**Background**
Builders of ovens, sealing machines and extruders control their heaters by pulsing them from a temperature controller, about once every ten seconds, day and night. That is some three million operations a year, which wears out contactors. They need a slim solid state relay with its own heat sink, for a DIN rail or a panel.

**Goals**
- Switch one resistive heater of up to 5 kW at 230 V AC, +10 %, 50 Hz, continuously, in still air at 40 °C.
- Work from controller outputs of 12 to 24 V DC that give at most 20 mA.
- Show from the front that it is being driven.
- Cost no more than 9 euros to make at 100,000 a year.

**Constraints**
- Width: one 22.5 mm module.
- Height: 110 mm at most.
- Depth: 120 mm at most from the mounting plate to the front, on a rail.
- Mass: 300 g at most.
- Rail: horizontal EN 60715 top hat, 35 x 7.5 mm, lips 1 mm thick. One person with a screwdriver must be able to take the relay off.
- Panel: existing plates have three M4 holes, two side by side 13 mm apart and one 90 mm below the left-hand one.
- Load cables: 6 mm², with M4 lugs up to 9 mm wide. Terminal torque is 1.2 N m on M4 and 0.8 N m on M3.5 control screws.
- A load cable may be pulled with 50 N in any direction. Neither the joints inside nor the mounting may give way.
- Insulation: 2,000 V AC for one minute, from mains to control and from mains to exposed metal.
- Touch protection: IP20 with the cables connected.
- Exposed metal must be earthed through the mounting, without an extra wire.

The designer's answer:

**25 W in a slot 22.5 mm wide**

A 5 kW heater at 230 V draws 21.7 A, and at +10 % it draws 23.9 A. I design for 25 A at a nominal 240 V. A silicon switch drops about 1 V, so 25 A x 1 V = 25 W has to leave a module 22.5 mm wide, without a fan.

The first choice is the switch. Two thyristors back to back would share the heat and stand steeper voltage rises. They also need a second chip and a second set of joints. The load is resistive and the cost aim is tight, so I take one triac chip, 6.35 mm square, rated 800 V, and accept that all the heat starts from one spot.

Could the sink be a plain plate? At the brief's limits it could be about 80 mm deep and 110 mm high. Its two faces give 0.0176 m², and at a generous 12 W/m²K that is 4.7 K/W. With 0.75 K/W from chip to sink, the chip reaches 40 + 25 x 5.45 = 176 °C. So it needs fins.

I use a central spine 3.4 mm thick with five swept fins on each side. The exposed outline is about 370 mm, times 78 mm of height, or 0.029 m². At 10 to 12 W/m²K that makes 2.9 to 3.4 K/W, and a chip at 131 to 144 °C, before the drop along the spine. A common 125 °C triac is ruled out, so I specify a 150 °C grade.

A die casting could include the rail foot, but it would need thicker, drafted fins and conducts less well. Extruded 6063-T6 needs only sawing, deburring, anodising, skimming, drilling and tapping. The section is about 570 mm², so the sink weighs 570 x 78 x 0.0027 = 120 g.

**Live copper on an earthed sink**

The triac sits on the foot of a copper load lead, 8 x 1 mm. That is 25 / 8 = 3.1 A/mm². Under the foot is alumina 0.635 mm thick, then a copper plate of 2.5 mm that spreads the heat, then grease and the sink. A bought insulated module would do the same, but I would pay for a second case inside mine.

One ceramic under both leads would be about 33 mm long. I use two of 11 x 16 mm. Each then sees half the difference in expansion against copper, and no metallising can bridge the two sides of the switch. Each keeps a bare border of 1.5 mm round the lead's foot. A jumper of 5 x 0.8 mm arches from the chip to the other lead. The leads, jumper and board pins all have a jog or arch that gives as the parts heat and cool. Silicone gel covers the power stage up to 7.3 mm above the sink.

The copper plate is held by two M3 screws 69 mm apart. Flat, it would lift in the middle, where the heat is. So it is crowned 0.2 mm toward the sink, and flattening it takes 48 x 120,000 x 25.8 x 0.2 / 69³ = 90 N. The screws lie on the right, 10.4 mm from the chip's centreline, because the load terminals take the left.

**Four terminals and no fingers**

Two load terminals side by side at one end would need 2 x 9.2 mm for lugs and three walls of 1.2 mm, together 22 mm. That leaves no width for the plate's screws. So mains enters at the top left and leaves at the bottom left, 68 mm apart. The plate's screws take the right-hand corners, and the control terminals sit between them at the right, 24 mm apart.

Each M4 screw runs into a square nut trapped in a plastic carrier, so the torque stays out of the solder. The lead's pad is 10.4 mm wide and lies under housing ledges 9.2 mm apart, which take a forward pull on the cable. A guard wall leaves slots of 3.5 mm in the bay's mouth. A lug's tongue passes, but a 12 mm finger does not. The price is that the lug's barrel must stay outside the guard, so it may start no nearer than 5.8 mm from the screw's centre. Bare, it would be live there and within reach, so two sleeves of silicone rubber come in the box, each 20 mm long and good for 180 °C. They aren't in the model yet. One goes over each barrel, from the guard to the cable's insulation. The lead carries the chip's heat into the cable, where common PVC, good for 70 °C, would soften. So the instructions prescribe load cables with silicone insulation, also good for 180 °C.

The control board is drawn without its parts. On it, an optocoupler is to be the only part across a 6 mm gap between control and mains. A current regulator is to hold the input to about 12 mA, and a moulded guide brings the indicator's light to the front.

Housing, carrier and front case are injection moulded in flame-retardant PBT with 30 % glass, which stands next to the hot copper plate. Walls are mostly 1.2 mm with 0.5° of draft. The front case snaps into side windows, which saves screws. The cover is tinted polycarbonate, with holes for the screwdriver.

**Holding a hot sink on a rail**

The sink averages up to 40 + 25 x 3.4 = 125 °C. A sprung plastic foot would creep there. The extrusion cannot form the hook either, because its section runs up the relay and the rail runs across it. It can form a lipped channel at no extra cost, so a steel bracket slides in and is held by three M3 screws. The hot sink can also burn a hand, and the width leaves no room for a guard. So the instructions prescribe a cabinet that opens only with a tool, with air of 40 °C at most inside, and 30 minutes of cooling with the power off before handling. By estimate the sink is down to 55 °C after 160 J/K x 3.4 K/W x ln(85 / 15) = 940 s, or 16 minutes, but the fins give off less as they cool. The time is to be measured.

Bracket and latch are 1 mm cold-rolled strip HC420LA, at least as strong as S355, made in progressive dies and nickel plated. The bracket carries the fixed hooks, the guide for the latch and the ears for the panel screws. The latch is greased, because it rubs as it slides.

The latch slides between bracket and channel lips. The rail holds it 0.2 mm off its upper stop, so the spring presses on the rail and not on the stop. Wire of 0.6 mm with nine working coils gives 2.7 N/mm, and 3.7 mm of compression makes 10 N. The nose clears the rail after 1.2 mm of its 2.6 mm travel. Its holding face is flat, so that a pull doesn't wedge it open. The face stands 0.3 mm behind the rail's lip, and the latch can shift only 0.1 mm toward it, so the nose snaps in once the relay is pressed home. The price is that the relay can rock by 0.5 mm there. A screwdriver passed under the sink levers between a tongue on the bracket and a tab on the latch.

Earth runs from rail or panel through the bracket and its screws. The sink is tapped after anodising, so the threads are bare metal.

**Putting it together**

Latch and spring go on the bracket, and this foot slides into the sink and is screwed down. Copper plate, ceramics, leads, chip, jumper and pins are stacked in a jig and reflowed together. The carrier, with its nuts, slides in from the side under the lead pads. The board drops on and is soldered to the pins. The housing follows and is sealed to the copper plate, and gel is poured through a hole in the board. The front case snaps on, and the terminal screws are run in. Last, the greased plate is screwed to the sink and the cover clipped on. Chip, screws, nuts, washers and the silicone sleeves are bought.

**Against the brief**

- 5 kW at 40 °C: not shown. The drop along the spine adds about 25 x 0.06 / (3 x 200 x 0.000265) = 9 K, which makes 140 to 153 °C at the chip by estimate, against 150 °C. The sink needs a sixth pair of fins, for which the depth leaves 13 mm. Then it is to be tested, and the plate's pressure beside the screw line is part of that test. Hotter air or relays packed side by side mean less current. The board may reach 95 °C, so its parts need a 110 °C grade.
- Three million operations a year: to be tested on the solder joints.
- Input of 12 to 24 V within 20 mA: about 12 mA by estimate, to be tested.
- Indicator: the guide ends 0.2 mm below the case's face. Brightness through the tinted cover is to be tested.
- Cost: not costed. The single triac, sawn extrusion, stamped foot and snap-on front serve it.
- Width: met at 22.5 mm, with nothing in hand, so the tolerances of housing and sink must run downward.
- Height: met, 99 mm over the ears.
- Depth on the rail: met, 32 + 67.5 + 7.5 = 107 mm.
- Mass: met, 230 g.
- Rail and panel holes: met. The rail recess is 35.5 mm. The holes are 4.6 mm, two of them 13 mm apart and one 90 mm below the left-hand one. The hook's throat of 1.1 mm will not take the heavier rail with 1.5 mm lips, and the rail needs an end stop on each side of the relay.
- Removal by screwdriver: met. The nose is clear after 1.2 mm of the latch's 2.6 mm, where the spring pushes back with 2.7 x 4.7 = 13 N.
- Lugs 9 mm wide: they fit the 9.2 mm between the ledges, but only with the limit on the barrel given above. The brief promises neither that nor silicone-insulated cables, so the buyer must be asked about both.
- Terminal torques: to be tested.
- Cable pull of 50 N: the ledges see 50 / (2 x 0.6 x 8.4) = 5 MPa. The lower terminal lies 51 mm below the upper hook and 83 mm in front of the rail, so a pull forward and up has a lever of 97 mm and puts 50 x 97 / 34 = 143 N on the latch nose. A nose with a slope of 1 in 5 would turn that into 29 N of opening force, against a 10 N spring and little friction, and the mounting could give way. The flat face leans only as far as the relay rocks, 0.5 mm in 34 mm, which makes 143 x 0.5 / 34 = 2 N. Sideways, only friction holds the relay along the rail, and the spring makes little of it. So the instructions prescribe an end stop screwed to the rail against each side, of steel, because plastic would creep beside the sink. A sideways pull also twists the relay, with 50 x 83 / 18 = 230 N shared by the hook and nose of one side. Their bending must be worked out before release. A pull along the relay can load the lead's solder, because the pad ends 0.3 mm short of its wall. That gap must shrink to what the lead's expansion needs, and the solder's share of the pull must be calculated. All three are to be tested.
- 2,000 V: to be tested.
- IP20: missed if a barrel is left bare. The 20 mm sleeve covers a barrel of up to 10 mm and 10 mm of the cable's insulation, and the slots of 3.5 mm beside the guard keep out the 12 mm finger. To be tested with the finger, with the sleeves on.
- Earth through the mounting: the path is there, its resistance is to be tested. If it is too high on a rail, the hooks need an edge that bites into the rail. Otherwise the bracket's lower hole must take an earth lug, against the brief, and the buyer hasn't agreed to that.

The relay leaks a little when off and can fail closed, so it is no isolator. It also needs a fast semiconductor fuse ahead of it. Stuck on, it can set the machine alight. So the instructions prescribe, ahead of the relay, an isolator and an over-temperature cut-out with its own sensor and contactor. That contactor opens only on a fault, so the pulsing doesn't wear it.

design.py (build123d, millimetres) builds the pieces and their assembly, and ends with product, the parts list, where each made piece names the folder of its shop programs. Its other words: bodies: what moves as one, the first standing still; joins: how the copies of a body hold; joints: a tree, each at 0 in the pose drawn; stops: copies that meet at the end of a range; followers: pushed along until they touch; springs: their two ends; order: each copy with the way it comes from, and how far; show: about six seconds of the product at work; stands: false if it is held, hung or bolted down; mounted: what a wall, door or bench holds; comes_out: pulls right out; pushed: stays until it is moved on; in_place: wound, tied or threaded where it sits; yearly: how many are made in a year; spec: the ratings, loads, sizes and flows of such a product; tools: tool points with their payload.

FILE: design.py
"""Slim DIN rail solid state relay on its heat sink: 25 A at 240 V AC, switched by 12 to 24 V DC."""
from math import radians, tan

from build123d import *


# The sink has the product's axes. The other pieces have y up from the rail's middle: front pieces with
# z forward from the sink's face, rear pieces with z backward from the floor of the sink's channel.
WIDTH, CENTRE = 22.5, 49.5
M3, M3_CLEAR, SCREW_HEAD = 3, 3.4, 5.6

# Heat sink
SINK_H, SINK_D = 78, 67.5
FACE_EDGE, FACE_ROOT, SPINE = 3, 4.4, 3.4
FINS, FIN_PITCH, FIN_SPAN = 5, 10.8, 21.5
FIN_FIRST, FIN_SWEEP, FIN_ROOT, FIN_TIP = 5.2, 6.8, 2.4, 1.6
FOOT_ROOT, FOOT_EDGE = 55.5, 62.3
CHANNEL_W, CHANNEL_D, CHANNEL_SLOT, CHANNEL_MOUTH = 19, 3.5, 2.3, 17
CHANNEL_FLOOR = SINK_D - CHANNEL_D
REAR_SCREWS, REAR_THREAD = (32, 21, -31), 6.5  # by the upper ear, between the rail hooks, by the lower ear

# Bracket and latch. Foot for a top-hat rail 35 x 7.5, EN 60715, whose lips lie on those of the sink.
SHEET, SHEET_R, STANDOFF, NECK_W = 1, 0.8, 7.3, 16.4
RAIL_W, RAIL_RECESS, RAIL_SLOT, HOOK_REACH = 35, 35.5, 1.1, 2.5
NOSE_REACH, NOSE_RAMP, RAIL_GRIP = 1, 30, 0.2  # the rail holds the latch RAIL_GRIP off its stop
RAIL_EDGE, HOOK_Z = RAIL_RECESS / 2, CHANNEL_D + RAIL_SLOT
BACK_W, HOOK_FROM, HOOK_TOP, LOW_WEB, LOW_EAR_EDGE = 12.4, 11.5, 26, -40, 1.2
EAR_W, EAR_FROM, EAR_SLOT = 21.5, 40.3, (5, 2)
EAR_HOLE, EAR_PITCH, EAR_SPAN = 4.6, 13, 90  # for M4 panel screws; on a rail, the lower hole takes an earth lug
WINGS = ((-RAIL_EDGE, -27.5, 22), (-30.2, -38, 21))  # top, bottom, width
TONGUE_REACH, RELEASE_Y, RELEASE_REACH = 5, -43.5, 2.5
LEVER_W, LEVER_REACH = 4.2, 6.5  # the release tab's longer part, for the screwdriver
LATCH_Z, LATCH_W, LATCH_TOP, LATCH_STEP, LATCH_TRAVEL, LUG_L = 1.1, 13.4, 10, -36, 2.6, 2.4
LUG_TOP = WINGS[1][0] + LATCH_TRAVEL + LUG_L
SPRING_D, SPRING_WIRE, SPRING_L, SPRING_FREE = 4.2, 0.6, 12, 15.5
SPRING_SEAT, SPRING_Z, SEAT_W, PEG_W, PEG_L = -6, 2.2, 4, 1.8, 3

# Housing and front case
WALL, DRAFT = 1.2, 0.5
HOUSING_H, STEP, FRONT, CASE_W = 80, 16, 30.5, 22.2
RIM, CEILING = 0.3, 14.5  # the rim stands clear of the sink, so the screws press the heat plate
BARRIER = (1.1, 2.4)  # the wall between load side and input side
CASE_LOAD, CASE_INPUT = 25.8, 18  # half heights of the front case
LOAD_X, LOAD_Y, BAY_LEFT, BAY_BACK, SILL = -4.2, 34, -9.8, 27.2, 15
INPUT_X, INPUT_Y, INPUT_BAY = 6.2, 12, 7.2
BORE_Y, BORE_D = 34.5, 6.4
LOAD_SEAT, INPUT_SEAT, BAY_END, LUG_W = 14.2, 20, 38.6, 9.2
GUARD_X, GUARD_Z = -6.3, (18.5, 24.5)  # leaves only slots of 3.5 in a load bay's mouth, too narrow for the IEC 60529 finger
WINDOW_Y, WINDOW_Z, WINDOW_FRAME = (18.2, 22.3), (12.6, CEILING), (17.4, 23.3)
PANEL_H, PANEL_Z = 33, (3, 11.4)
HOOK_X, HOOK_ROOT, HOOK_ARM, BARB, PLAY = (9, 9.85), (6, 11), (12, 15), 0.5, 0.2
GUIDE_W, GUIDE_H, GUIDE_PRESS = 1.6, 5, 0.08

# Cover
COVER_W, COVER_H, COVER_SHORT, COVER_T, LIP_D = 22, 83.5, 79, 1.5, 7.5
LOAD_ACCESS, INPUT_ACCESS, SLOT_W = 7.2, 6.4, 3.2
TAB_X, TAB_PLAY, RIGHT_TIP, LEFT_TIP = 9.8, 0.2, 26.8, 24.5
TAB_BARB, TAB_NOSE, TAB_LEAD = 0.4, 1.2, 0.6
TABS = ((1, (-6.3, 6.3), RIGHT_TIP), (-1, (8.4, 16), LEFT_TIP), (-1, (-16, -8.4), LEFT_TIP))  # side, y from and to, z of the tip
COVER_LUG, MIDDLE_LUG, LUG_TIP = (18.3, 23.3), (-1.4, 1.4), 27
LUGS = (COVER_LUG, (-COVER_LUG[1], -COVER_LUG[0]))
LABEL_W, LABEL_Y = 11.4, (-27, -19.3)

# Power stage, carrier, board and terminals
PLATE_W, PLATE_H, PLATE_T, PLATE_CROWN, PLATE_HOLE = 19.8, 77.2, 2.5, 0.2, 3.3
SLEEVE_D, SLEEVE_L, SLEEVE_FLANGE, SLEEVE_PRESS = 4.4, 3.5, (6, 0.8), 0.05  # carries the housing screw's force past the plastic
BORE_SEAT = PLATE_T + SLEEVE_L - SLEEVE_FLANGE[1]
SPRING_WASHER = (3.1, 6, 0.5)  # hole, outside, thickness
CERAMIC_W, CERAMIC_H, CERAMIC_T, CERAMIC_Y, CERAMIC_BORDER = 11, 16, 0.635, 8.3, 1.5
LEAD_W, LEAD_T, LEAD_JOG, LEAD_RISER, PAD_W, COPPER_R = 8, 1, 2.2, 27.9, 10.4, 0.8
LEAD_FOOT = CERAMIC_Y - CERAMIC_H / 2 + CERAMIC_BORDER, CERAMIC_Y + CERAMIC_H / 2 - CERAMIC_BORDER
FOOT_Z, PAD_TOP = PLATE_T + CERAMIC_T + LEAD_T, LOAD_SEAT + LEAD_T
CHIP, CHIP_T, CHIP_Y = 6.35, 0.35, 6.4
JUMPER_W, JUMPER_T, JUMPER_ARCH, JUMPER_Y = 5, 0.8, 1.5, (7.4, 4.1, -1, -7.5)  # y: tip, rise, fall, tail
PIN_X, PIN_W, PIN_T, PIN_L, PIN_REACH, PIN_FOOT, PIN_JOG, PIN_HOLE = -2.4, 0.8, 0.3, 8.6, 4.5, 1.6, 1, 1.2
L1_PIN, GATE_PIN, T1_PIN = 13.4, 8.6, -12.2
PINS = ((L1_PIN, FOOT_Z), (GATE_PIN, FOOT_Z + CHIP_T), (T1_PIN, FOOT_Z))
GEL_Z, BOARD_Z, BOARD_T, BOARD_W, BOARD_H = 7.3, 10, 1.6, 18.8, 53
BOARD_TOP, BOARD_END, BOARD_RIB = BOARD_Z + BOARD_T, (BOARD_H / 2 - WALL, BOARD_H / 2), 18.1
FILL_AT, FILL_D = (-1.4, -8.5), 2.5  # the gel is dispensed through this hole in the board
BEAM_X, BEAM_Z, DOWEL_Y, DOWEL_D, WELL = (0.1, 1.7), 4.5, 23, 1.4, 6.5
TERMINAL_W, TERMINAL_T, TERMINAL_R, TERMINAL_LEG, TERMINAL_PIN, TERMINAL_SHOULDER, TERMINAL_HOLE = 5.5, 0.8, 0.65, 4.1, 1, 2.4, 1.5
INPUT_THREAD, COLLAR_H, INPUT_FLOOR = 3.5, 1, INPUT_SEAT + TERMINAL_T - 0.2
LOAD_NUT = (4, 7, 3.2)  # thread, across flats, height
LOAD_WASHER, INPUT_WASHER, LOAD_SPRING = (3.6, 8, 1), (3.1, 6.8, 0.8), 0.8  # hole, side, thickness; the conical washer on the first

FRONT_FRAME = Plane((0, 0, CENTRE), x_dir=(1, 0, 0), z_dir=(0, -1, 0)).location
REAR_FRAME = Plane((0, CHANNEL_FLOOR, CENTRE), x_dir=(-1, 0, 0), z_dir=(0, 1, 0)).location
BOTH, TURNED, SUB = (1, -1), (Rot(), Rot(Z=180)), Mode.SUBTRACT


def span(size, middle=0):
    return middle - size / 2, middle + size / 2


def times(side, pair):
    return side * pair[0], side * pair[1]


def widened(pair, by):
    return pair[0] - by, pair[1] + by


def mirrored(half):
    return [*half, *((-c[0], *c[1:]) for c in reversed(half))]


def block(xs, ys, zs, r=0, taper=DRAFT, mode=Mode.ADD):
    """A block with corners r (a peg, if r is half its side), full size at the first z and drafted toward the second."""
    w, h, rise = abs(xs[1] - xs[0]), abs(ys[1] - ys[0]), zs[1] - zs[0]
    base = Plane((sum(xs) / 2, sum(ys) / 2, zs[0]), x_dir=(1, 0, 0), z_dir=(0, 0, rise))
    with BuildPart() as lump:
        with BuildSketch(base):
            Circle(r) if 2 * r > w - 0.01 else RectangleRounded(w, h, r) if r else Rectangle(w, h)
        extrude(amount=abs(rise))
        if taper:
            draft(lump.faces().sort_by(Axis.Z)[1:-1], base, taper)
    add(lump.part, mode=mode)


def outline(plane, *corners):
    """A face through corners (u, v) or (u, v, radius)."""
    with BuildSketch() as flat:
        Polygon(*(c[:2] for c in corners), align=None)
        for r in sorted({c[2] for c in corners if len(c) == 3}):
            fillet([v for v in flat.vertices() if any((Vector(v) - Vector(c[:2])).length < 0.001 for c in corners if c[2:] == (r,))], r)
    return plane * flat.face()


def bent(plane, t, r, *middle):
    """The section of a strip t thick, bent with inside radius r along its middle line."""
    points, sides = [Vector(p) for p in middle], {1: [], -1: []}
    ways = [(b - a).normalized() for a, b in zip(points, points[1:])]
    for point, a, b in zip(points, [ways[0], *ways], [*ways, ways[-1]]):
        across, turn = Vector(0, 0, t / 2).cross(a + b) / (1 + a.dot(b)), a.cross(b).Z
        for side, corners in sides.items():
            u, v, _ = point + across * side
            corners.append((u, v) if a == b else (u, v, r if turn * side > 0 else r + t))
    return outline(plane, *sides[1], *reversed(sides[-1]))


def sink_section(skim=0):
    """The extrusion: face, spine with swept fins, and a foot with a lipped channel."""
    root, tip, lip = SPINE / 2, FIN_SPAN / 2, CHANNEL_FLOOR + CHANNEL_SLOT
    edge, crotch = 0.2, 0.4
    half = [(WIDTH / 2, -skim, edge), (WIDTH / 2, FACE_EDGE, edge)]
    for k in range(FINS):
        y = FIN_FIRST + k * FIN_PITCH
        half += [(root, y, crotch) if k else (root - 1, FACE_ROOT, crotch), (tip, y + FIN_SWEEP, edge), (tip, y + FIN_SWEEP + FIN_TIP, edge), (root, y + FIN_ROOT, crotch)]
    half += [(root, FOOT_ROOT, crotch), (tip, FOOT_EDGE, edge), (tip, SINK_D, edge), (CHANNEL_MOUTH / 2, SINK_D, edge),
             (CHANNEL_MOUTH / 2, lip), (CHANNEL_W / 2, lip), (CHANNEL_W / 2, CHANNEL_FLOOR)]
    return outline(Plane.XY, *mirrored(half))


def make_heat_sink():
    with BuildPart() as sink:
        extrude(sink_section(), SINK_H / 2, both=True)
        with Locations(*(Plane.XZ * Pos(INPUT_X, end * BORE_Y) for end in BOTH)):
            Hole(M3 / 2, FACE_ROOT + 1)
        with Locations(*(Plane.ZX.offset(CHANNEL_FLOOR) * Pos(z, 0) for z in REAR_SCREWS)):
            Hole(M3 / 2, REAR_THREAD)
    return sink.part


def make_bracket():
    mid, rear, web, bend = SHEET / 2, STANDOFF - SHEET / 2, (SINK_H - SHEET) / 2, SHEET + SHEET_R
    back, neck, flange, ear = BACK_W / 2, NECK_W / 2, (NECK_W - SHEET) / 2, EAR_W / 2
    with BuildPart() as wings:  # the upper pair bounds the rail's recess; the gap below it stops the latch both ways
        for top, bottom, width in WINGS:
            hat = bent(Plane.XZ.offset(-top), SHEET, SHEET_R, (back, mid), (flange, mid), (flange, rear), (width / 2, rear))
            extrude(hat, top - bottom, dir=(0, -1, 0))
        tips = wings.edges().filter_by(Axis.Z).filter_by_position(Axis.X, neck + 1, WIDTH).sort_by(Axis.Y)
        fillet([tips[0], *tips[2:]], 1)
        chamfer(tips[1], 1.4)
        block((back, neck + 1), (WINGS[0][1], LUG_TOP), (0, CHANNEL_SLOT + 0.3), taper=0, mode=SUB)
    with BuildPart() as hook:  # the fixed rail hook, whose throat closes in on the rail's lip
        tip, deep, rib = RAIL_EDGE - HOOK_REACH, STANDOFF - 0.2, CHANNEL_D - 0.2
        extrude(bent(Plane.XZ, SHEET, SHEET_R, (back, mid), (flange, mid), (flange, STANDOFF)), HOOK_TOP, dir=(0, 1, 0))
        side = outline(Plane.YZ, (HOOK_FROM, 0), (HOOK_TOP, 0), (HOOK_TOP, deep, 2), (tip, deep, 0.6), (tip, HOOK_Z + 0.4, 0.6), (RAIL_EDGE, HOOK_Z),
                       (RAIL_EDGE, rib), (HOOK_FROM, rib, 0.6))
        extrude(side, WIDTH, both=True, mode=Mode.INTERSECT)
    with BuildPart() as tongue:  # under the sink: the screwdriver levers against it
        extrude(bent(Plane.YZ, SHEET, SHEET_R, (LOW_WEB + bend, mid), (LOW_WEB, mid), (LOW_WEB, -TONGUE_REACH)), FIN_SPAN / 2, dir=(-1, 0, 0))
        block((-WIDTH, -back), (LOW_WEB + bend, -CENTRE), (STANDOFF, -SHEET), taper=0, mode=SUB)
        fillet(tongue.edges().filter_by(Axis.Y).group_by(Axis.Z)[0], 1)
    with BuildPart() as bracket:
        steps = (CENTRE, rear), (web, rear), (web, mid), (LOW_WEB, mid), (LOW_WEB, rear), (-CENTRE, rear)
        extrude(bent(Plane.YZ, SHEET, SHEET_R, *steps), WIDTH, both=True)
        upper = [(back, HOOK_TOP + bend), (neck, HOOK_TOP + bend + neck - back), (neck, EAR_FROM, 0.7), (ear, EAR_FROM, 0.8), (ear, CENTRE, 2)]
        lower = [(-back, LOW_WEB + bend), (LOW_EAR_EDGE, LOW_WEB + bend), (LOW_EAR_EDGE, -CENTRE, 4), (ear, -CENTRE, 3),
                 (ear, LOW_WEB - bend, 0.8), (back, LOW_WEB - bend)]
        extrude(outline(Plane.XY, *mirrored(upper), *lower), STANDOFF, both=True, mode=Mode.INTERSECT)
        with Locations(*((side * EAR_PITCH / 2, end * EAR_SPAN / 2) for side, end in ((1, 1), (-1, 1), (1, -1)))):
            Hole(EAR_HOLE / 2)
        with Locations(*((0, y) for y in REAR_SCREWS)):
            Hole(M3_CLEAR / 2)
        with BuildSketch(Plane.XY.offset(STANDOFF)):  # slot through the ear's bend
            with Locations((0, web)):
                SlotOverall(*EAR_SLOT, rotation=90)
        extrude(amount=-EAR_SLOT[1], mode=SUB)
        with Locations((0, web, STANDOFF - EAR_SLOT[1])):
            Cylinder(EAR_SLOT[1] / 2, 2 * SHEET, rotation=(90, 0, 0), mode=SUB)
        # The spring's window, and its seat with a lip that keeps it in
        root, seat, lip = SPRING_SEAT - bend - mid, SPRING_SEAT - mid, SPRING_Z + SPRING_D / 2 + SHEET
        block(span(SEAT_W + 2.4), (root, SPRING_SEAT + SPRING_L + mid), (0, SHEET), r=0.5, taper=0, mode=SUB)
        extrude(bent(Plane.YZ, SHEET, SHEET_R, (root, mid), (seat, mid), (seat, lip), (SPRING_SEAT + bend, lip)), SEAT_W / 2, both=True)
        add([wings.part, hook.part, wings.part.mirror(Plane.YZ), hook.part.mirror(Plane.YZ), tongue.part])
    return bracket.part


def make_latch():
    """Slides on grease under the sink's lips, and clamps the rail between its shoulder and the hooks."""
    mid, side, guide = LATCH_Z + SHEET / 2, LATCH_W / 2, CHANNEL_W / 2 - 0.2
    back, cheek, deep = side - 2, side - SHEET / 2, STANDOFF
    heel, shoulder = LUG_TOP + 1.2, RAIL_EDGE - RAIL_W + RAIL_GRIP
    guide_from, lug = LATCH_TRAVEL + 0.3 - RAIL_EDGE, LUG_TOP - LUG_L
    stem, stem_edge, seat, window = RELEASE_Y + 2.5, LOW_EAR_EDGE - 0.5, SPRING_SEAT + SPRING_L, SPRING_D / 2 + 0.3
    with BuildPart() as nose:  # its ramp lets the rail's lip drive the latch down, and its flat face holds the lip without wedging
        tip, land = shoulder + NOSE_REACH, HOOK_Z + 0.3
        crest = tip - (deep - land) * tan(radians(NOSE_RAMP))
        extrude(bent(Plane.XZ, SHEET, SHEET_R, (back, mid), (cheek, mid), (cheek, STANDOFF)), CENTRE, dir=(0, -1, 0))
        profile = outline(Plane.YZ, (heel, 0), (shoulder, 0), (shoulder, land - 0.1), (tip, land - 0.1), (tip, land), (crest, deep), (heel, deep, 2))
        extrude(profile, WIDTH, both=True, mode=Mode.INTERSECT)
    with BuildPart() as latch:
        half = [(side, lug), (guide, lug, 0.5), (guide, LUG_TOP, 0.5), (back, LUG_TOP), (back, guide_from), (guide, guide_from, 0.5), (guide, LATCH_TOP, 1)]
        foot = [(-side, stem), (stem_edge, stem), (stem_edge, LATCH_STEP), (side, LATCH_STEP, 0.5)]
        extrude(outline(Plane.XY.offset(LATCH_Z), *mirrored(half), *foot), SHEET, dir=(0, 0, 1))
        pocket = [(window, SPRING_SEAT - 2.5), (window, seat), (PEG_W / 2, seat), (PEG_W / 2, seat - PEG_L, 0.5)]
        extrude(outline(Plane.XY, *mirrored(pocket)), STANDOFF, both=True, mode=SUB)
        with BuildSketch():  # clears the head of the lower bracket screw
            with Locations((0, REAR_SCREWS[-1] + LATCH_TRAVEL / 2)):
                SlotCenterToCenter(LATCH_TRAVEL, SCREW_HEAD + 0.8, rotation=90)
        extrude(amount=STANDOFF, mode=SUB)
        release = bent(Plane.YZ.offset(stem_edge), SHEET, SHEET_R, (stem, mid), (RELEASE_Y, mid), (RELEASE_Y, -LEVER_REACH))
        extrude(release, side + stem_edge, dir=(-1, 0, 0))
        corner = outline(Plane.XZ, (stem_edge - LEVER_W, -RELEASE_REACH, 0.5), (-side, -RELEASE_REACH), (-side, -LEVER_REACH), (stem_edge - LEVER_W, -LEVER_REACH))
        extrude(corner, CENTRE, both=True, mode=SUB)
        ends = latch.edges().filter_by(Axis.Y).filter_by_position(Axis.Z, -LEVER_REACH, -RELEASE_REACH)
        fillet([*ends.group_by(Axis.Z)[0], ends.sort_by(Axis.X)[0]], 0.8)
        add([nose.part, nose.part.mirror(Plane.YZ)])
    return latch.part


def make_latch_spring():
    with BuildPart() as spring:
        with BuildSketch():
            Circle(SPRING_D / 2)
            Circle(SPRING_D / 2 - SPRING_WIRE, mode=SUB)
        extrude(amount=SPRING_L)
    return spring.part


def housing_room():
    with BuildPart() as room:
        block(span(WIDTH - 2 * WALL), span(HOUSING_H - 2 * WALL), (RIM, CEILING), r=0.5)
    return room.part


def terminal_rooms():
    """Under each load bay: the room in which a lead's pad and the carrier's tower go up to the ledges."""
    with BuildPart() as rooms:
        for end in BOTH:
            block(span(PAD_W + 0.35, LOAD_X), times(end, (BAY_BACK, BAY_END)), (BOARD_TOP, PAD_TOP))
    return rooms.part


def make_housing():
    half, top, above = WIDTH / 2, HOUSING_H / 2, FRONT + 1
    side_wall, end_wall, boss = half - WALL + 0.25, top - WALL + 0.4, INPUT_X - BORE_D / 2 - WALL
    mouth, arm = half - WALL - 0.15, HOOK_X[0] - BARB
    with BuildPart() as housing:
        block(span(WIDTH), span(HOUSING_H), (RIM, FRONT), r=1)
        block((BARRIER[1], WIDTH), span(2 * HOUSING_H), (above, STEP), mode=SUB)  # corner recesses
        block(span(2 * WIDTH), span(2 * CASE_LOAD + 0.5), (above, STEP), mode=SUB)  # place of the front case
        add(housing_room(), mode=SUB)
        for end in BOTH:
            # Screw boss, the load bay's base, and ribs that hold the board down on the carrier
            block((boss, side_wall), times(end, (BORE_Y - BORE_D / 2 - WALL, end_wall)), (CEILING, PLATE_T))
            block((-side_wall, boss + 0.4), times(end, (BOARD_END[0], end_wall)), (CEILING, BOARD_TOP), taper=0)
            block((boss, side_wall), times(end, BOARD_END), (CEILING, BOARD_TOP), taper=0)
            block((BARRIER[1], arm - 0.3), span(1, end * BOARD_RIB), (CEILING, BOARD_TOP), taper=0)
            # Load bay, closed on three sides. Its ledges hold the pad down and keep the wire under the washer
            block((BAY_LEFT, BARRIER[0]), times(end, (BAY_BACK, top + 1)), (above, GUARD_Z[0]), mode=SUB)
            block(span(LUG_W, LOAD_X), times(end, (BAY_BACK + 0.2, top + 1)), (GUARD_Z[0], SILL), mode=SUB)
            block(widened((BAY_LEFT, BARRIER[0]), -0.2), times(end, (BAY_END - 0.2, top + 1)), (GUARD_Z[0], SILL), mode=SUB)
            block((GUARD_X, BARRIER[0] + 0.2), times(end, (BAY_END - 0.1, top - 0.2)), GUARD_Z)
            # Corner bore, latch windows, and the recess's bevelled edge
            block(span(BORE_D, INPUT_X), span(BORE_D, end * BORE_Y), (STEP, BORE_SEAT), r=BORE_D / 2, mode=SUB)
            with Locations((INPUT_X, end * BORE_Y)):
                Hole((SLEEVE_D - SLEEVE_PRESS) / 2)
            for side in BOTH:
                block(times(side, (mouth - 0.15, WIDTH)), times(end, WINDOW_Y), WINDOW_Z, taper=0, mode=SUB)
            block((half - 0.25, WIDTH), times(end, WINDOW_FRAME), (PANEL_Z[1], STEP), taper=0, mode=SUB)
            bevel = outline(Plane.XZ.offset(-end * WINDOW_Y[1]), (half - 0.9, STEP), (half, STEP), (half, STEP - 0.6))
            extrude(bevel, top, dir=(0, end, 0), mode=SUB)
        add(terminal_rooms(), mode=SUB)
        # Mouth for the board's tall parts and terminals, with a notch for each right-hand hook of the front case
        for xs, y in (((-mouth, BARRIER[0]), CASE_LOAD - WALL), ((0, mouth), CASE_INPUT - WALL), ((arm, mouth), WINDOW_Y[1])):
            block(xs, (-y, y), (STEP, CEILING), taper=0, mode=SUB)
        block((arm - 0.3, side_wall), span(WALL), (CEILING, BOARD_TOP), taper=0)  # holds the board down between the input terminals
        panel = outline(Plane.YZ.offset(half - 0.2), *mirrored([(PANEL_H / 2, z, 1) for z in PANEL_Z]))  # for the heat warning
        extrude(panel, 1, dir=(1, 0, 0), mode=SUB)
    return housing.part


def make_carrier():
    """Slides in under the leads' pads and stands on the heat plate: a tower for each load nut, and ribs under the board."""
    thread, nut, nut_h = LOAD_NUT
    edge, well = BOARD_W / 2 - 0.2, thread + 0.7
    with BuildPart() as carrier:
        block(BEAM_X, span(2 * LOAD_Y), (BOARD_Z, BEAM_Z))
        for y in (0, INPUT_Y, -INPUT_Y):
            block((BEAM_X[1] - 0.2, edge), span(WALL, y), (BOARD_Z, PLATE_T))
        for end in BOTH:
            block((BEAM_X[1] - 0.2, edge), times(end, BOARD_END), (BOARD_Z, PLATE_T))
            block((-edge, BEAM_X[1] - 0.2), times(end, BOARD_END), (BOARD_Z, GEL_Z + 0.3), taper=0)
            block(span(DOWEL_D, sum(BEAM_X) / 2), span(DOWEL_D, end * DOWEL_Y), (BOARD_Z, BOARD_TOP - 0.2), r=DOWEL_D / 2, taper=2)
            # Tower on two feet, with the nut's pocket and a closed well for the screw's tip
            block(span(PAD_W + 0.1, LOAD_X), times(end, (LEAD_RISER + LEAD_T / 2 + COPPER_R, BAY_END - 0.1)), (BOARD_Z, LOAD_SEAT))
            block((LOAD_X - well / 2 - WALL, BEAM_X[0] + 0.4), span(well + 2 * WALL, end * LOAD_Y), (BOARD_Z, PLATE_T), r=0.5)
            block(span(WIDTH), span(well, end * LOAD_Y), (PLATE_T, WELL - WALL), mode=SUB)
            block(span(nut + 0.2, LOAD_X), span(nut + 0.2, end * LOAD_Y), (LOAD_SEAT, LOAD_SEAT - nut_h), r=0.4, mode=SUB)
            block(span(well, LOAD_X), span(well, end * LOAD_Y), (LOAD_SEAT - nut_h, WELL), r=well / 2, mode=SUB)
    return carrier.part


def case_room():
    ledge, length = TAB_X - 1.5, span(2 * (CASE_LOAD - WALL))
    pad, legs = span(TERMINAL_W + PLAY, INPUT_X), 2 * TERMINAL_LEG + TERMINAL_T + PLAY
    with BuildPart() as room:
        block((-HOOK_X[0], BARRIER[0]), length, (STEP, LEFT_TIP - TAB_PLAY - WALL), r=0.5)
        block((-ledge, BARRIER[0]), length, (STEP, FRONT - WALL), r=0.5)
        block((0, ledge), span(2 * (INPUT_BAY - WALL)), (STEP, FRONT - WALL), r=0.5)
        for end in BOTH:  # a window with a lead-in fits round each input terminal and takes the screw's torque
            block(pad, span(legs, end * INPUT_Y), (STEP, INPUT_FLOOR))
            lead_in = outline(Plane.XZ.offset(-end * INPUT_Y), (pad[0] - 0.5, STEP), (pad[0] + 0.5, STEP), (pad[0] + 0.5, STEP + 2.5))
            extrude(lead_in, legs / 2, both=True)
    return room.part


def make_front_case():
    half, (root, face), hook_y = CASE_W / 2, HOOK_X, widened(WINDOW_Y, -PLAY)
    low, catch = widened(WINDOW_Z, -PLAY / 2)
    barb = [(root, low), (face, low), (face + BARB, catch - 0.3), (face + BARB, catch), (root, catch)]
    with BuildPart() as case:
        block((-half, BARRIER[1] - 0.1), span(2 * CASE_LOAD), (STEP, FRONT))
        block((0, half), span(2 * CASE_INPUT), (STEP, FRONT))
        add(case_room(), mode=SUB)
        for end in BOTH:
            block((BARRIER[1], half - WALL), times(end, (INPUT_BAY, CASE_INPUT + 1)), (FRONT, INPUT_FLOOR), r=0.4, mode=SUB)
            # Hooks for the housing's windows, each on a spring arm that reaches out along the wall
            for side in BOTH:
                block(times(side, HOOK_X), times(end, HOOK_ROOT), (STEP, HOOK_ARM[1]), taper=0)
                block(times(side, HOOK_X), times(end, (HOOK_ROOT[0], hook_y[1])), HOOK_ARM, taper=0)
                extrude(outline(Plane.XZ.offset(-end * hook_y[0]), *((side * x, z) for x, z in barb)), hook_y[1] - hook_y[0], dir=(0, end, 0))
        for ys in (*LUGS, MIDDLE_LUG):
            block((-WIDTH, 0.1 - TAB_X), widened(ys, TAB_PLAY), (FRONT, LUG_TIP - TAB_PLAY), mode=SUB)
        for side, ys, tip in TABS:  # a recess for each tab of the cover, with a lead-in and a groove for its barb
            wall, ys = TAB_X - 0.1, widened(ys, TAB_PLAY)
            block(times(side, (wall, WIDTH)), ys, (FRONT, tip - TAB_PLAY), taper=0, mode=SUB)
            block(times(side, (wall - TAB_BARB, WIDTH)), ys, (tip + TAB_NOSE + (TAB_BARB if side > 0 else PLAY), tip - TAB_PLAY), taper=0, mode=SUB)
            lead_in = [(wall - TAB_LEAD, FRONT), (wall, FRONT), (wall, FRONT - 1)]
            extrude(outline(Plane.XZ.offset(-ys[0]), *((side * x, z) for x, z in lead_in)), ys[1] - ys[0], dir=(0, 1, 0), mode=SUB)
        block(span(GUIDE_W - GUIDE_PRESS, INPUT_X), span(GUIDE_H - GUIDE_PRESS), (FRONT, FRONT - WALL), taper=0, mode=SUB)
        left, right = span(GUIDE_W + 0.1, INPUT_X)
        for xs in ((left - WALL, left), (right, right + 1.5)):  # posts that steady the light guide
            block(xs, span(2), (FRONT - WALL, FRONT - 7))
    return case.part


def cover_slots():
    """A slot over each tab, through which the mould forms the barb."""
    with BuildPart() as slots:
        for side, ys, tip in TABS:
            block(times(side, (TAB_X - SLOT_W, TAB_X)), widened(ys, TAB_PLAY), (FRONT + COVER_T, tip + TAB_NOSE))
    return slots.part


def make_cover():
    half, face, step = COVER_W / 2, FRONT + COVER_T, BARRIER[1]
    edge = [(-half, COVER_H / 2, 0.6), (step, COVER_H / 2, 0.6), (step, COVER_SHORT / 2), (half, COVER_SHORT / 2, 0.6)]
    with BuildPart() as cover:
        extrude(outline(Plane.XY.offset(FRONT), *edge, *((c[0], -c[1], *c[2:]) for c in reversed(edge))), COVER_T, dir=(0, 0, 1))
        fillet(cover.edges().group_by(Axis.Z)[-1], 0.5)
        for end in BOTH:  # lip over the load bay, thinned field over the recess, tool holes
            block((-half, step), times(end, (HOUSING_H / 2, COVER_H / 2)), (FRONT, face - LIP_D), r=0.6)
            block((step + 0.3, TAB_X - 0.6), times(end, (CASE_INPUT, COVER_SHORT / 2 - 2)), (FRONT, FRONT + 0.3), taper=0, mode=SUB)
            for x, y, d in ((LOAD_X, LOAD_Y, LOAD_ACCESS), (INPUT_X, INPUT_Y, INPUT_ACCESS)):
                with Locations((x, end * y, face)):
                    CounterSinkHole(d / 2, d / 2 + 0.2, COVER_T, 90)
        for side, ys in (*((side, ys) for side in BOTH for ys in LUGS), (-1, MIDDLE_LUG)):
            block(times(side, (TAB_X, half)), ys, (FRONT, LUG_TIP))
        crest = TAB_X - TAB_BARB
        for side, ys, tip in TABS:
            block(times(side, (crest, half)), ys, (FRONT, tip))
            ramp = [(crest - 0.1, tip), (crest + TAB_LEAD, tip), (crest - 0.1, tip + TAB_NOSE)]
            extrude(outline(Plane.XZ.offset(-ys[0]), *((side * x, z) for x, z in ramp)), ys[1] - ys[0], dir=(0, 1, 0), mode=SUB)
        add(cover_slots(), mode=SUB)
        nose = RIGHT_TIP + TAB_NOSE  # the right barb's back slopes, so that the cover lets go when that side is lifted
        back = outline(Plane.XZ, (crest + 0.05, nose), (TAB_X, nose), (TAB_X, nose + TAB_BARB))
        extrude(back, TABS[0][1][1] - 0.1, both=True)
        block(span(LABEL_W), LABEL_Y, (face, face - 0.2), r=0.3, taper=0, mode=SUB)
    return cover.part


def make_light_guide():
    """Carries the indicator's light from the board to the window, in which it is pressed up to its shoulders."""
    foot, shoulder, head = BOARD_TOP + 0.4, FRONT - WALL, GUIDE_H / 2
    with BuildPart() as guide:
        half = [(1.8, foot + 1), (1.8, foot), (head + 0.8, foot), (head + 0.8, shoulder), (head, shoulder), (head, FRONT - 0.2)]
        extrude(outline(Plane.YZ, *mirrored(half)), GUIDE_W / 2, both=True)
    return guide.part


def make_heat_plate():
    # Crowned toward the sink by PLATE_CROWN, so that it presses under the chip. Drawn as the screws flatten it, without its film of grease
    with BuildPart() as plate:
        block(span(PLATE_W), span(PLATE_H), (0, PLATE_T), r=1.5, taper=0)
        with Locations(*((INPUT_X, end * BORE_Y) for end in BOTH)):
            Hole(PLATE_HOLE / 2)
    return plate.part


def make_insulating_plate():
    """Each lead has a plate of its own, so that no metallising runs from one to the other."""
    with BuildPart() as ceramic:
        block(span(CERAMIC_W), span(CERAMIC_H), (0, CERAMIC_T), taper=0)
    return ceramic.part


def make_load_lead():
    """Foot, a jog that takes up expansion, riser, and a wider pad whose edges lie under the housing's ledges."""
    foot, pad, tip = FOOT_Z - LEAD_T / 2, LOAD_SEAT + LEAD_T / 2, BAY_END - 0.3
    path = [(LEAD_FOOT[0], foot), (LEAD_FOOT[1], foot), (LEAD_FOOT[1] + LEAD_JOG, foot + LEAD_JOG), (LEAD_RISER, foot + LEAD_JOG), (LEAD_RISER, pad), (tip, pad)]
    with BuildPart() as lead:
        extrude(bent(Plane.YZ, LEAD_T, COPPER_R, *path), LEAD_W / 2, both=True)
        block(span(PAD_W), (LEAD_RISER + 2 * LEAD_T, tip), (LOAD_SEAT, PAD_TOP), r=0.5, taper=0)
        with Locations((0, LOAD_Y, PAD_TOP)):
            Hole(LOAD_NUT[0] / 2 + 0.2, LEAD_T)
    return lead.part


def make_triac_chip():
    with BuildPart() as chip:
        block(span(CHIP), span(CHIP), (0, CHIP_T), taper=0)
    return chip.part


def make_jumper():
    """Arches from the chip's top, clear of its edge, to the lower lead."""
    low, high, (tip, rise, fall, tail) = JUMPER_T / 2, JUMPER_T / 2 + CHIP_T, JUMPER_Y
    crest = high + JUMPER_ARCH
    with BuildPart() as jumper:
        path = [(tip, high), (rise, high), (rise - JUMPER_ARCH, crest), (fall, crest), (fall - crest + low, low), (tail, low)]
        extrude(bent(Plane.YZ, JUMPER_T, COPPER_R, *path), JUMPER_W / 2, both=True)
    return jumper.part


def make_board_pin():
    """A soldered foot, a raised run that springs and keeps the board's movement off it, and a pointed stem."""
    low, heel, side = PIN_T / 2, PIN_FOOT - PIN_REACH, PIN_W / 2
    with BuildPart() as pin:
        path = [(-PIN_REACH, low), (heel, low), (heel + PIN_JOG, low + PIN_JOG), (0, low + PIN_JOG), (0, PIN_L)]
        extrude(bent(Plane.XZ, PIN_T, 3 * PIN_T, *path), side, both=True)
        chamfer(pin.edges().filter_by(Axis.X).group_by(Axis.Z)[-1], 0.25)
    return pin.part


def make_input_terminal(tapped=True):
    """A bridge on two pins in the board, with a drawn and tapped collar under its pad."""
    pad, tail = INPUT_SEAT + TERMINAL_T / 2, BOARD_Z - 1
    pin, shoulder, side = TERMINAL_PIN / 2, TERMINAL_SHOULDER / 2, TERMINAL_W / 2
    with BuildPart() as terminal:
        extrude(bent(Plane.YZ, TERMINAL_T, TERMINAL_R, *mirrored([(TERMINAL_LEG, tail), (TERMINAL_LEG, pad)])), side, both=True)
        half = [(pin, tail), (pin, BOARD_TOP), (shoulder, BOARD_TOP), (shoulder, BOARD_TOP + 1.5), (side, INPUT_SEAT - 1.5), (side, FRONT)]
        extrude(outline(Plane.XZ, *mirrored(half)), WIDTH, both=True, mode=Mode.INTERSECT)
        if tapped:
            with Locations((0, 0, INPUT_SEAT - COLLAR_H / 2)):
                Cylinder((INPUT_THREAD + TERMINAL_T) / 2, COLLAR_H)
                Hole(INPUT_THREAD / 2)
    return terminal.part


def board_outline():
    return outline(Plane.XY, *mirrored([(BOARD_W / 2, end * BOARD_H / 2, 1) for end in BOTH]))


BARE_HOLES = [(*FILL_AT, FILL_D), *((sum(BEAM_X) / 2, end * DOWEL_Y, DOWEL_D + PLAY) for end in BOTH)]


def make_control_board():
    with BuildPart() as board:
        extrude(board_outline(), BOARD_T, dir=(0, 0, 1))
        with Locations(*((PIN_X, y) for y, _ in PINS)):
            Hole(PIN_HOLE / 2)
        with Locations(*((INPUT_X, end * INPUT_Y + leg * TERMINAL_LEG) for end in BOTH for leg in BOTH)):
            Hole(TERMINAL_HOLE / 2)
        for x, y, d in BARE_HOLES:
            with Locations((x, y)):
                Hole(d / 2)
    return board.part


CERAMICS_AT, CHIP_AT, JUMPER_AT = [Pos(LOAD_X, end * CERAMIC_Y, PLATE_T) for end in BOTH], Pos(LOAD_X, CHIP_Y, FOOT_Z), Pos(LOAD_X, 0, FOOT_Z)
LEADS_AT, PINS_AT = [Pos(LOAD_X, 0) * turn for turn in TURNED], [Pos(PIN_X, y, z) for y, z in PINS]


def make_gel():
    """Fills the housing to a level over the power stage."""
    ceramic, lead, pin = make_insulating_plate(), make_load_lead(), make_board_pin()
    with BuildPart() as gel:
        block(span(WIDTH - WALL), span(HOUSING_H - WALL), (PLATE_T, GEL_Z), taper=0)
        add([make_housing(), make_carrier(), CHIP_AT * make_triac_chip(), JUMPER_AT * make_jumper(), *(at * ceramic for at in CERAMICS_AT),
             *(at * lead for at in LEADS_AT), *(at * pin for at in PINS_AT)], mode=SUB)
    return gel.solids().sort_by(SortBy.VOLUME)[-1]


def make_square(hole, side, height, spring=0):
    """A square nut or clamp washer. A conical washer on it is drawn flat"""
    with BuildPart() as square:
        block(span(side), span(side), (0, height), r=0.5, taper=0)
        if spring:
            block(span(side - 0.4), span(side - 0.4), (height, height + spring), r=side / 2 - 0.2, taper=0)
        Hole(hole / 2)
    return square.part


def make_sleeve():
    """Its flange holds the housing's boss down on the heat plate."""
    (flange, thick), up = SLEEVE_FLANGE, (Align.CENTER, Align.CENTER, Align.MIN)
    with BuildPart() as sleeve:
        Cylinder(SLEEVE_D / 2, SLEEVE_L, align=up)
        with Locations((0, 0, SLEEVE_L - thick)):
            Cylinder(flange / 2, thick, align=up)
        Hole(PLATE_HOLE / 2)
    return sleeve.part


def make_spring_washer():
    # Conical, drawn as the screw flattens it
    hole, outside, thick = SPRING_WASHER
    with BuildPart() as washer:
        Cylinder(outside / 2, thick, align=(Align.CENTER, Align.CENTER, Align.MIN))
        Hole(hole / 2)
    return washer.part


def make_screw(d, length, head_d, head_h, washer=None):
    """ISO 7045 pan head screw with a cross recess; a terminal screw has a neck, on which its washer (hole, thickness) is captive."""
    neck = [(washer[0] / 2 - 0.1, 0), (washer[0] / 2 - 0.1, -washer[1] - 0.1), (d / 2, -washer[1] - 0.1)] if washer else [(d / 2, 0)]
    with BuildPart() as screw:
        revolve(outline(Plane.XZ, (0, head_h), (head_d / 2, head_h, head_h / 2), (head_d / 2, 0), *neck, (d / 2, -length), (0, -length)), Axis.Z)
        for plane in (Plane.XZ, Plane.YZ):
            extrude(outline(plane, *mirrored([(d / 8, head_h / 4), (d / 2, head_h)])), d / 9, both=True, mode=SUB)
    return screw.part


LOAD_CLAMP, INPUT_CLAMP = LOAD_WASHER[2] + LOAD_SPRING, INPUT_WASHER[2]

if __name__ == "__main__":
    ceramic, lead, terminal, pin = make_insulating_plate(), make_load_lead(), make_input_terminal(), make_board_pin()
    load_nut, load_washer, load_screw = make_square(*LOAD_NUT), make_square(*LOAD_WASHER, LOAD_SPRING), make_screw(4, 10, 8, 3.1, (LOAD_WASHER[0], LOAD_CLAMP))
    input_washer, input_screw = make_square(*INPUT_WASHER), make_screw(INPUT_THREAD, 7, 7, 2.6, (INPUT_WASHER[0], INPUT_CLAMP))
    housing_screw, bracket_screw = make_screw(M3, 10, SCREW_HEAD, 2.4), make_screw(M3, 6, SCREW_HEAD, 2.4)
    loads = [FRONT_FRAME * Pos(LOAD_X, end * LOAD_Y, LOAD_SEAT) for end in BOTH]
    inputs = [FRONT_FRAME * Pos(INPUT_X, end * INPUT_Y) for end in BOTH]
    bores = [FRONT_FRAME * Pos(INPUT_X, end * BORE_Y, PLATE_T) for end in BOTH]
    assembly = Compound(children=[
        Pos(0, 0, CENTRE) * make_heat_sink(),  # Heat sink-1
        REAR_FRAME * make_bracket(),  # Bracket-1
        REAR_FRAME * make_latch(),  # Latch-1
        REAR_FRAME * Pos(0, SPRING_SEAT, SPRING_Z) * Rot(X=-90) * make_latch_spring(),  # Latch spring-1
        *[REAR_FRAME * Pos(0, y, SHEET) * bracket_screw for y in REAR_SCREWS],  # Bracket screw
        FRONT_FRAME * make_heat_plate(),  # Heat plate-1
        *[FRONT_FRAME * at * ceramic for at in CERAMICS_AT],  # Insulating plate
        *[FRONT_FRAME * at * lead for at in LEADS_AT],  # Load lead
        FRONT_FRAME * CHIP_AT * make_triac_chip(),  # Triac chip-1
        FRONT_FRAME * JUMPER_AT * make_jumper(),  # Jumper-1
        *[FRONT_FRAME * at * pin for at in PINS_AT],  # Board pin
        FRONT_FRAME * make_carrier(),  # Carrier-1
        FRONT_FRAME * make_housing(),  # Housing-1
        FRONT_FRAME * make_gel(),  # Gel-1
        FRONT_FRAME * Pos(0, 0, BOARD_Z) * make_control_board(),  # Control board-1
        *[place * terminal for place in inputs],  # Input terminal
        FRONT_FRAME * make_front_case(),  # Front case-1
        FRONT_FRAME * Pos(INPUT_X, 0) * make_light_guide(),  # Light guide-1
        *[seat * Pos(Z=-LOAD_NUT[2]) * load_nut for seat in loads],  # Load nut
        *[seat * Pos(Z=LEAD_T) * load_washer for seat in loads],  # Load washer
        *[seat * Pos(Z=LEAD_T + LOAD_CLAMP) * load_screw for seat in loads],  # Load screw
        *[place * Pos(Z=INPUT_SEAT + TERMINAL_T) * input_washer for place in inputs],  # Input washer
        *[place * Pos(Z=INPUT_SEAT + TERMINAL_T + INPUT_CLAMP) * input_screw for place in inputs],  # Input screw
        *[bore * make_sleeve() for bore in bores],  # Sleeve
        *[bore * Pos(Z=SLEEVE_L) * make_spring_washer() for bore in bores],  # Spring washer
        *[bore * Pos(Z=SLEEVE_L + SPRING_WASHER[2]) * housing_screw for bore in bores],  # Housing screw
        FRONT_FRAME * make_cover(),  # Cover-1
    ])

BLACK_PBT = ("PBT-GF30 V0", "#1c1c1c plastic")
MADE = {  # material and finish
    "Heat sink": ("aluminium 6063-T6", "aluminium"),
    "Bracket": ("structural steel S355", "nickel"), "Latch": ("structural steel S355", "nickel"),
    "Latch spring": ("stainless steel 304", "stainless steel"), "Housing": BLACK_PBT, "Front case": BLACK_PBT, "Carrier": BLACK_PBT,
    "Cover": ("PC V0", "#404040 clear"), "Light guide": ("PC V0", "clear"), "Heat plate": ("copper ETP", "nickel"),
    "Insulating plate": ("ceramic Al2O3", "white ceramic"), "Load lead": ("copper ETP", "nickel"), "Jumper": ("copper ETP", "tin"),
    "Board pin": ("phosphor bronze", "tin"), "Gel": ("silicone gel", "clear"), "Control board": ("FR4", "green"), "Input terminal": ("brass C260", "tin"),
    "Sleeve": ("cold-heading steel C10C", "zinc steel"),
}
LOAD_UNIT, INPUT_UNIT = "terminal screw M4 x 10 with captive conical and square washers", "terminal screw M3.5 x 7 with captive square washer"
TERMINALS = {  # screw, washer, x, height, pitch, lift at which the screw leaves its nut
    "L1": ("Load screw-1", "Load washer-1", LOAD_X, LOAD_Y, 0.7, 7.2), "T1": ("Load screw-2", "Load washer-2", LOAD_X, -LOAD_Y, 0.7, 7.2),
    "A1": ("Input screw-1", "Input washer-1", INPUT_X, INPUT_Y, 0.6, 6.2), "A2": ("Input screw-2", "Input washer-2", INPUT_X, -INPUT_Y, 0.6, 6.2),
}
AHEAD, BEHIND, DOWN, RIGHT = [0, -1, 0], [0, 1, 0], [0, 0, -1], [1, 0, 0]
SPRING_AT = Vector(0, CHANNEL_FLOOR + SPRING_Z, CENTRE + SPRING_SEAT)


def hardware(name, d=0, pitch=0, end=0, start=0):
    threads = {"threads": [{"male": end < 0, "d": d, "pitch": pitch, "from": [0, 0, start], "to": [0, 0, end]}]} if d else {}
    return {"bought": name, "material": "steel", "finish": "nickel", **threads}


def copies(piece, count=2):
    return [f"{piece}-{n + 1}" for n in range(count)]


def put(*names, way=AHEAD, travel=35):
    return {"put": list(names), "from": way, "travel": travel}


product = {
    "name": "DIN rail solid state relay with heat sink",
    "yearly": 100000,
    "pieces": {
        **{name: {"folder": name.lower().replace(" ", "_"), "material": material, "finish": finish} for name, (material, finish) in MADE.items()},
        "Triac chip": {"bought": "triac chip 40 A 800 V, junction to 150 C, 6.35 x 6.35, 25 W", "material": "silicon", "finish": "grey", "grams": 0.04},
        "Bracket screw": {"bought": "ISO7045 M3x6"}, "Housing screw": {"bought": "ISO7045 M3x10", "finish": "blackened steel"},
        "Spring washer": hardware("conical spring washer M3, NF E25-511 Z, 3.1 x 6 x 0.5"),
        "Load screw": hardware(LOAD_UNIT, 4, 0.7, -10, -LOAD_CLAMP - 0.1), "Load washer": hardware(LOAD_UNIT), "Load nut": hardware("square nut M4", 4, 0.7, LOAD_NUT[2]),
        "Input screw": hardware(INPUT_UNIT, INPUT_THREAD, 0.6, -7, -INPUT_CLAMP - 0.1), "Input washer": hardware(INPUT_UNIT),
    },
    "bodies": {"frame": ["Heat sink-1"], "latch": ["Latch-1"],
               **{f"{name} screw": [screw] for name, (screw, *_) in TERMINALS.items()},
               **{f"{name} washer": [washer] for name, (_, washer, *_) in TERMINALS.items()}},
    "joins": [
        *[[copy, ceramic, "solder"] for ceramic, lead in zip(copies("Insulating plate"), copies("Load lead")) for copy in ("Heat plate-1", lead)],
        ["Triac chip-1", "Load lead-1", "solder"], ["Jumper-1", "Triac chip-1", "solder"], ["Jumper-1", "Load lead-2", "solder"],
        ["Board pin-1", "Load lead-1", "solder"], ["Board pin-2", "Triac chip-1", "solder"], ["Board pin-3", "Load lead-2", "solder"],
        *[[copy, "Control board-1", "solder"] for copy in (*copies("Board pin", 3), *copies("Input terminal"))],
        ["Heat plate-1", "Housing-1", "glue"], ["Gel-1", "Housing-1", "glue"],  # a bead of silicone sealant; the gel only clings
        *[[copy, "Housing-1", "press"] for copy in copies("Sleeve")], ["Light guide-1", "Front case-1", "press"],
        ["Front case-1", "Housing-1", "snap"], ["Cover-1", "Front case-1", "snap"],
    ],
    "joints": [
        {"name": "latch", "type": "slide", "on": "frame", "moves": "latch", "at": [0, CHANNEL_FLOOR + LATCH_Z, CENTRE - RAIL_EDGE], "axis": DOWN, "range": [0, LATCH_TRAVEL]},
        *[{"name": f"{name} screw", "type": "screw", "on": "frame", "moves": f"{name} screw", "at": [x, -STEP, CENTRE + y], "axis": AHEAD,
           "pitch": pitch, "range": [0, round(lift / pitch * 360)], "comes_out": True} for name, (_, _, x, y, pitch, lift) in TERMINALS.items()],
        # Each washer is captive on its screw, rides with it and comes out with it
        *[{"name": f"{name} washer", "type": "slide", "on": "frame", "moves": f"{name} washer", "at": [x, -STEP, CENTRE + y], "axis": AHEAD,
           "range": [-0.05, lift]} for name, (_, _, x, y, _, lift) in TERMINALS.items()],
    ],
    "followers": [{"joint": f"{name} washer", "between": [washer, screw], "pushed": True} for name, (screw, washer, *_) in TERMINALS.items()],
    "stops": [{"joint": "latch", "at": at, "between": ["Latch-1", "Bracket-1"]} for at in (0, LATCH_TRAVEL)],
    "springs": [{"copy": "Latch spring-1", "from": ["frame", list(SPRING_AT)], "to": ["latch", list(SPRING_AT + (0, 0, SPRING_L))]}],
    "order": [
        {"put": ["Heat sink-1"]},
        {"group": "foot", "steps": [{"put": ["Bracket-1"]}, {"put": ["Latch-1"], "path": [[0, 0, 0.1 - LATCH_TRAVEL], [0, 15, 0]]}, put("Latch spring-1", way=BEHIND)]},
        put("@foot", way=DOWN, travel=95), put(*copies("Bracket screw", len(REAR_SCREWS)), way=BEHIND),
        {"group": "relay", "steps": [
            {"put": ["Heat plate-1"]}, put(*copies("Insulating plate")), put(*copies("Load lead")),  # down to the pins: stacked in a jig and reflowed
            put("Triac chip-1"), put("Jumper-1"), put(*copies("Board pin", 3)),
            {"group": "nuts", "steps": [{"put": ["Carrier-1"]}, put(*copies("Load nut"))]}, put("@nuts", way=RIGHT),
            {"group": "board", "steps": [{"put": ["Control board-1"]}, put(*copies("Input terminal"))]}, put("@board"),
            {"group": "shell", "steps": [{"put": ["Housing-1"]}, put(*copies("Sleeve"))]}, put("@shell"), {"put": ["Gel-1"], "in_place": "poured"},
            {"group": "front", "steps": [{"put": ["Front case-1"]}, put("Light guide-1", way=BEHIND)]}, put("@front"),
            *[put(screw, washer) for screw, washer, *_ in TERMINALS.values()]]},
        put("@relay"), put(*copies("Spring washer")), put(*copies("Housing screw")), put("Cover-1"),
    ],
    "show": [{"move": {"latch": LATCH_TRAVEL}, "seconds": 0.8}, {"move": {"latch": 0}, "seconds": 0.4},
             *[{"move": {f"{name} screw": turn for name in TERMINALS}, "seconds": 1.3} for turn in (1440, 0)], {"light": True, "seconds": 2.2}],
    "stands": False,
    "mounted": ["Bracket-1"],
    # Ratings of the load side. The 5 kA hold only behind the installation's semiconductor fuse.
    "spec": {"volts": 240, "amps": 25, "hz": 50, "ka": 5, "watts_lost": 25, "cooling": "AN", "ip": "IP20", "size": [WIDTH, 103.3, 99], "grams": 230,
             "mates": [["Bracket-1", "DIN foot"]],
             "swap": {"pull": AHEAD, "grip": "Housing-1", "release": "latch", "live": False, "tools": True},  # it swings out, then lifts off its hooks
             "loads": [{"joint": "L1 screw", "newton_metres": 1.2}, {"joint": "A1 screw", "newton_metres": 0.8}, {"joint": "latch", "newtons": 40},
                       {"on": "Housing-1", "newtons": 50, "way": DOWN},
                       {"on": "Load lead-1", "newtons": 50, "way": AHEAD, "at": [LOAD_X, -PAD_TOP, CENTRE + LOAD_Y]},
                       {"on": "Input terminal-1", "newtons": 30, "way": AHEAD, "at": [INPUT_X, -INPUT_SEAT, CENTRE + INPUT_Y]}]},
}
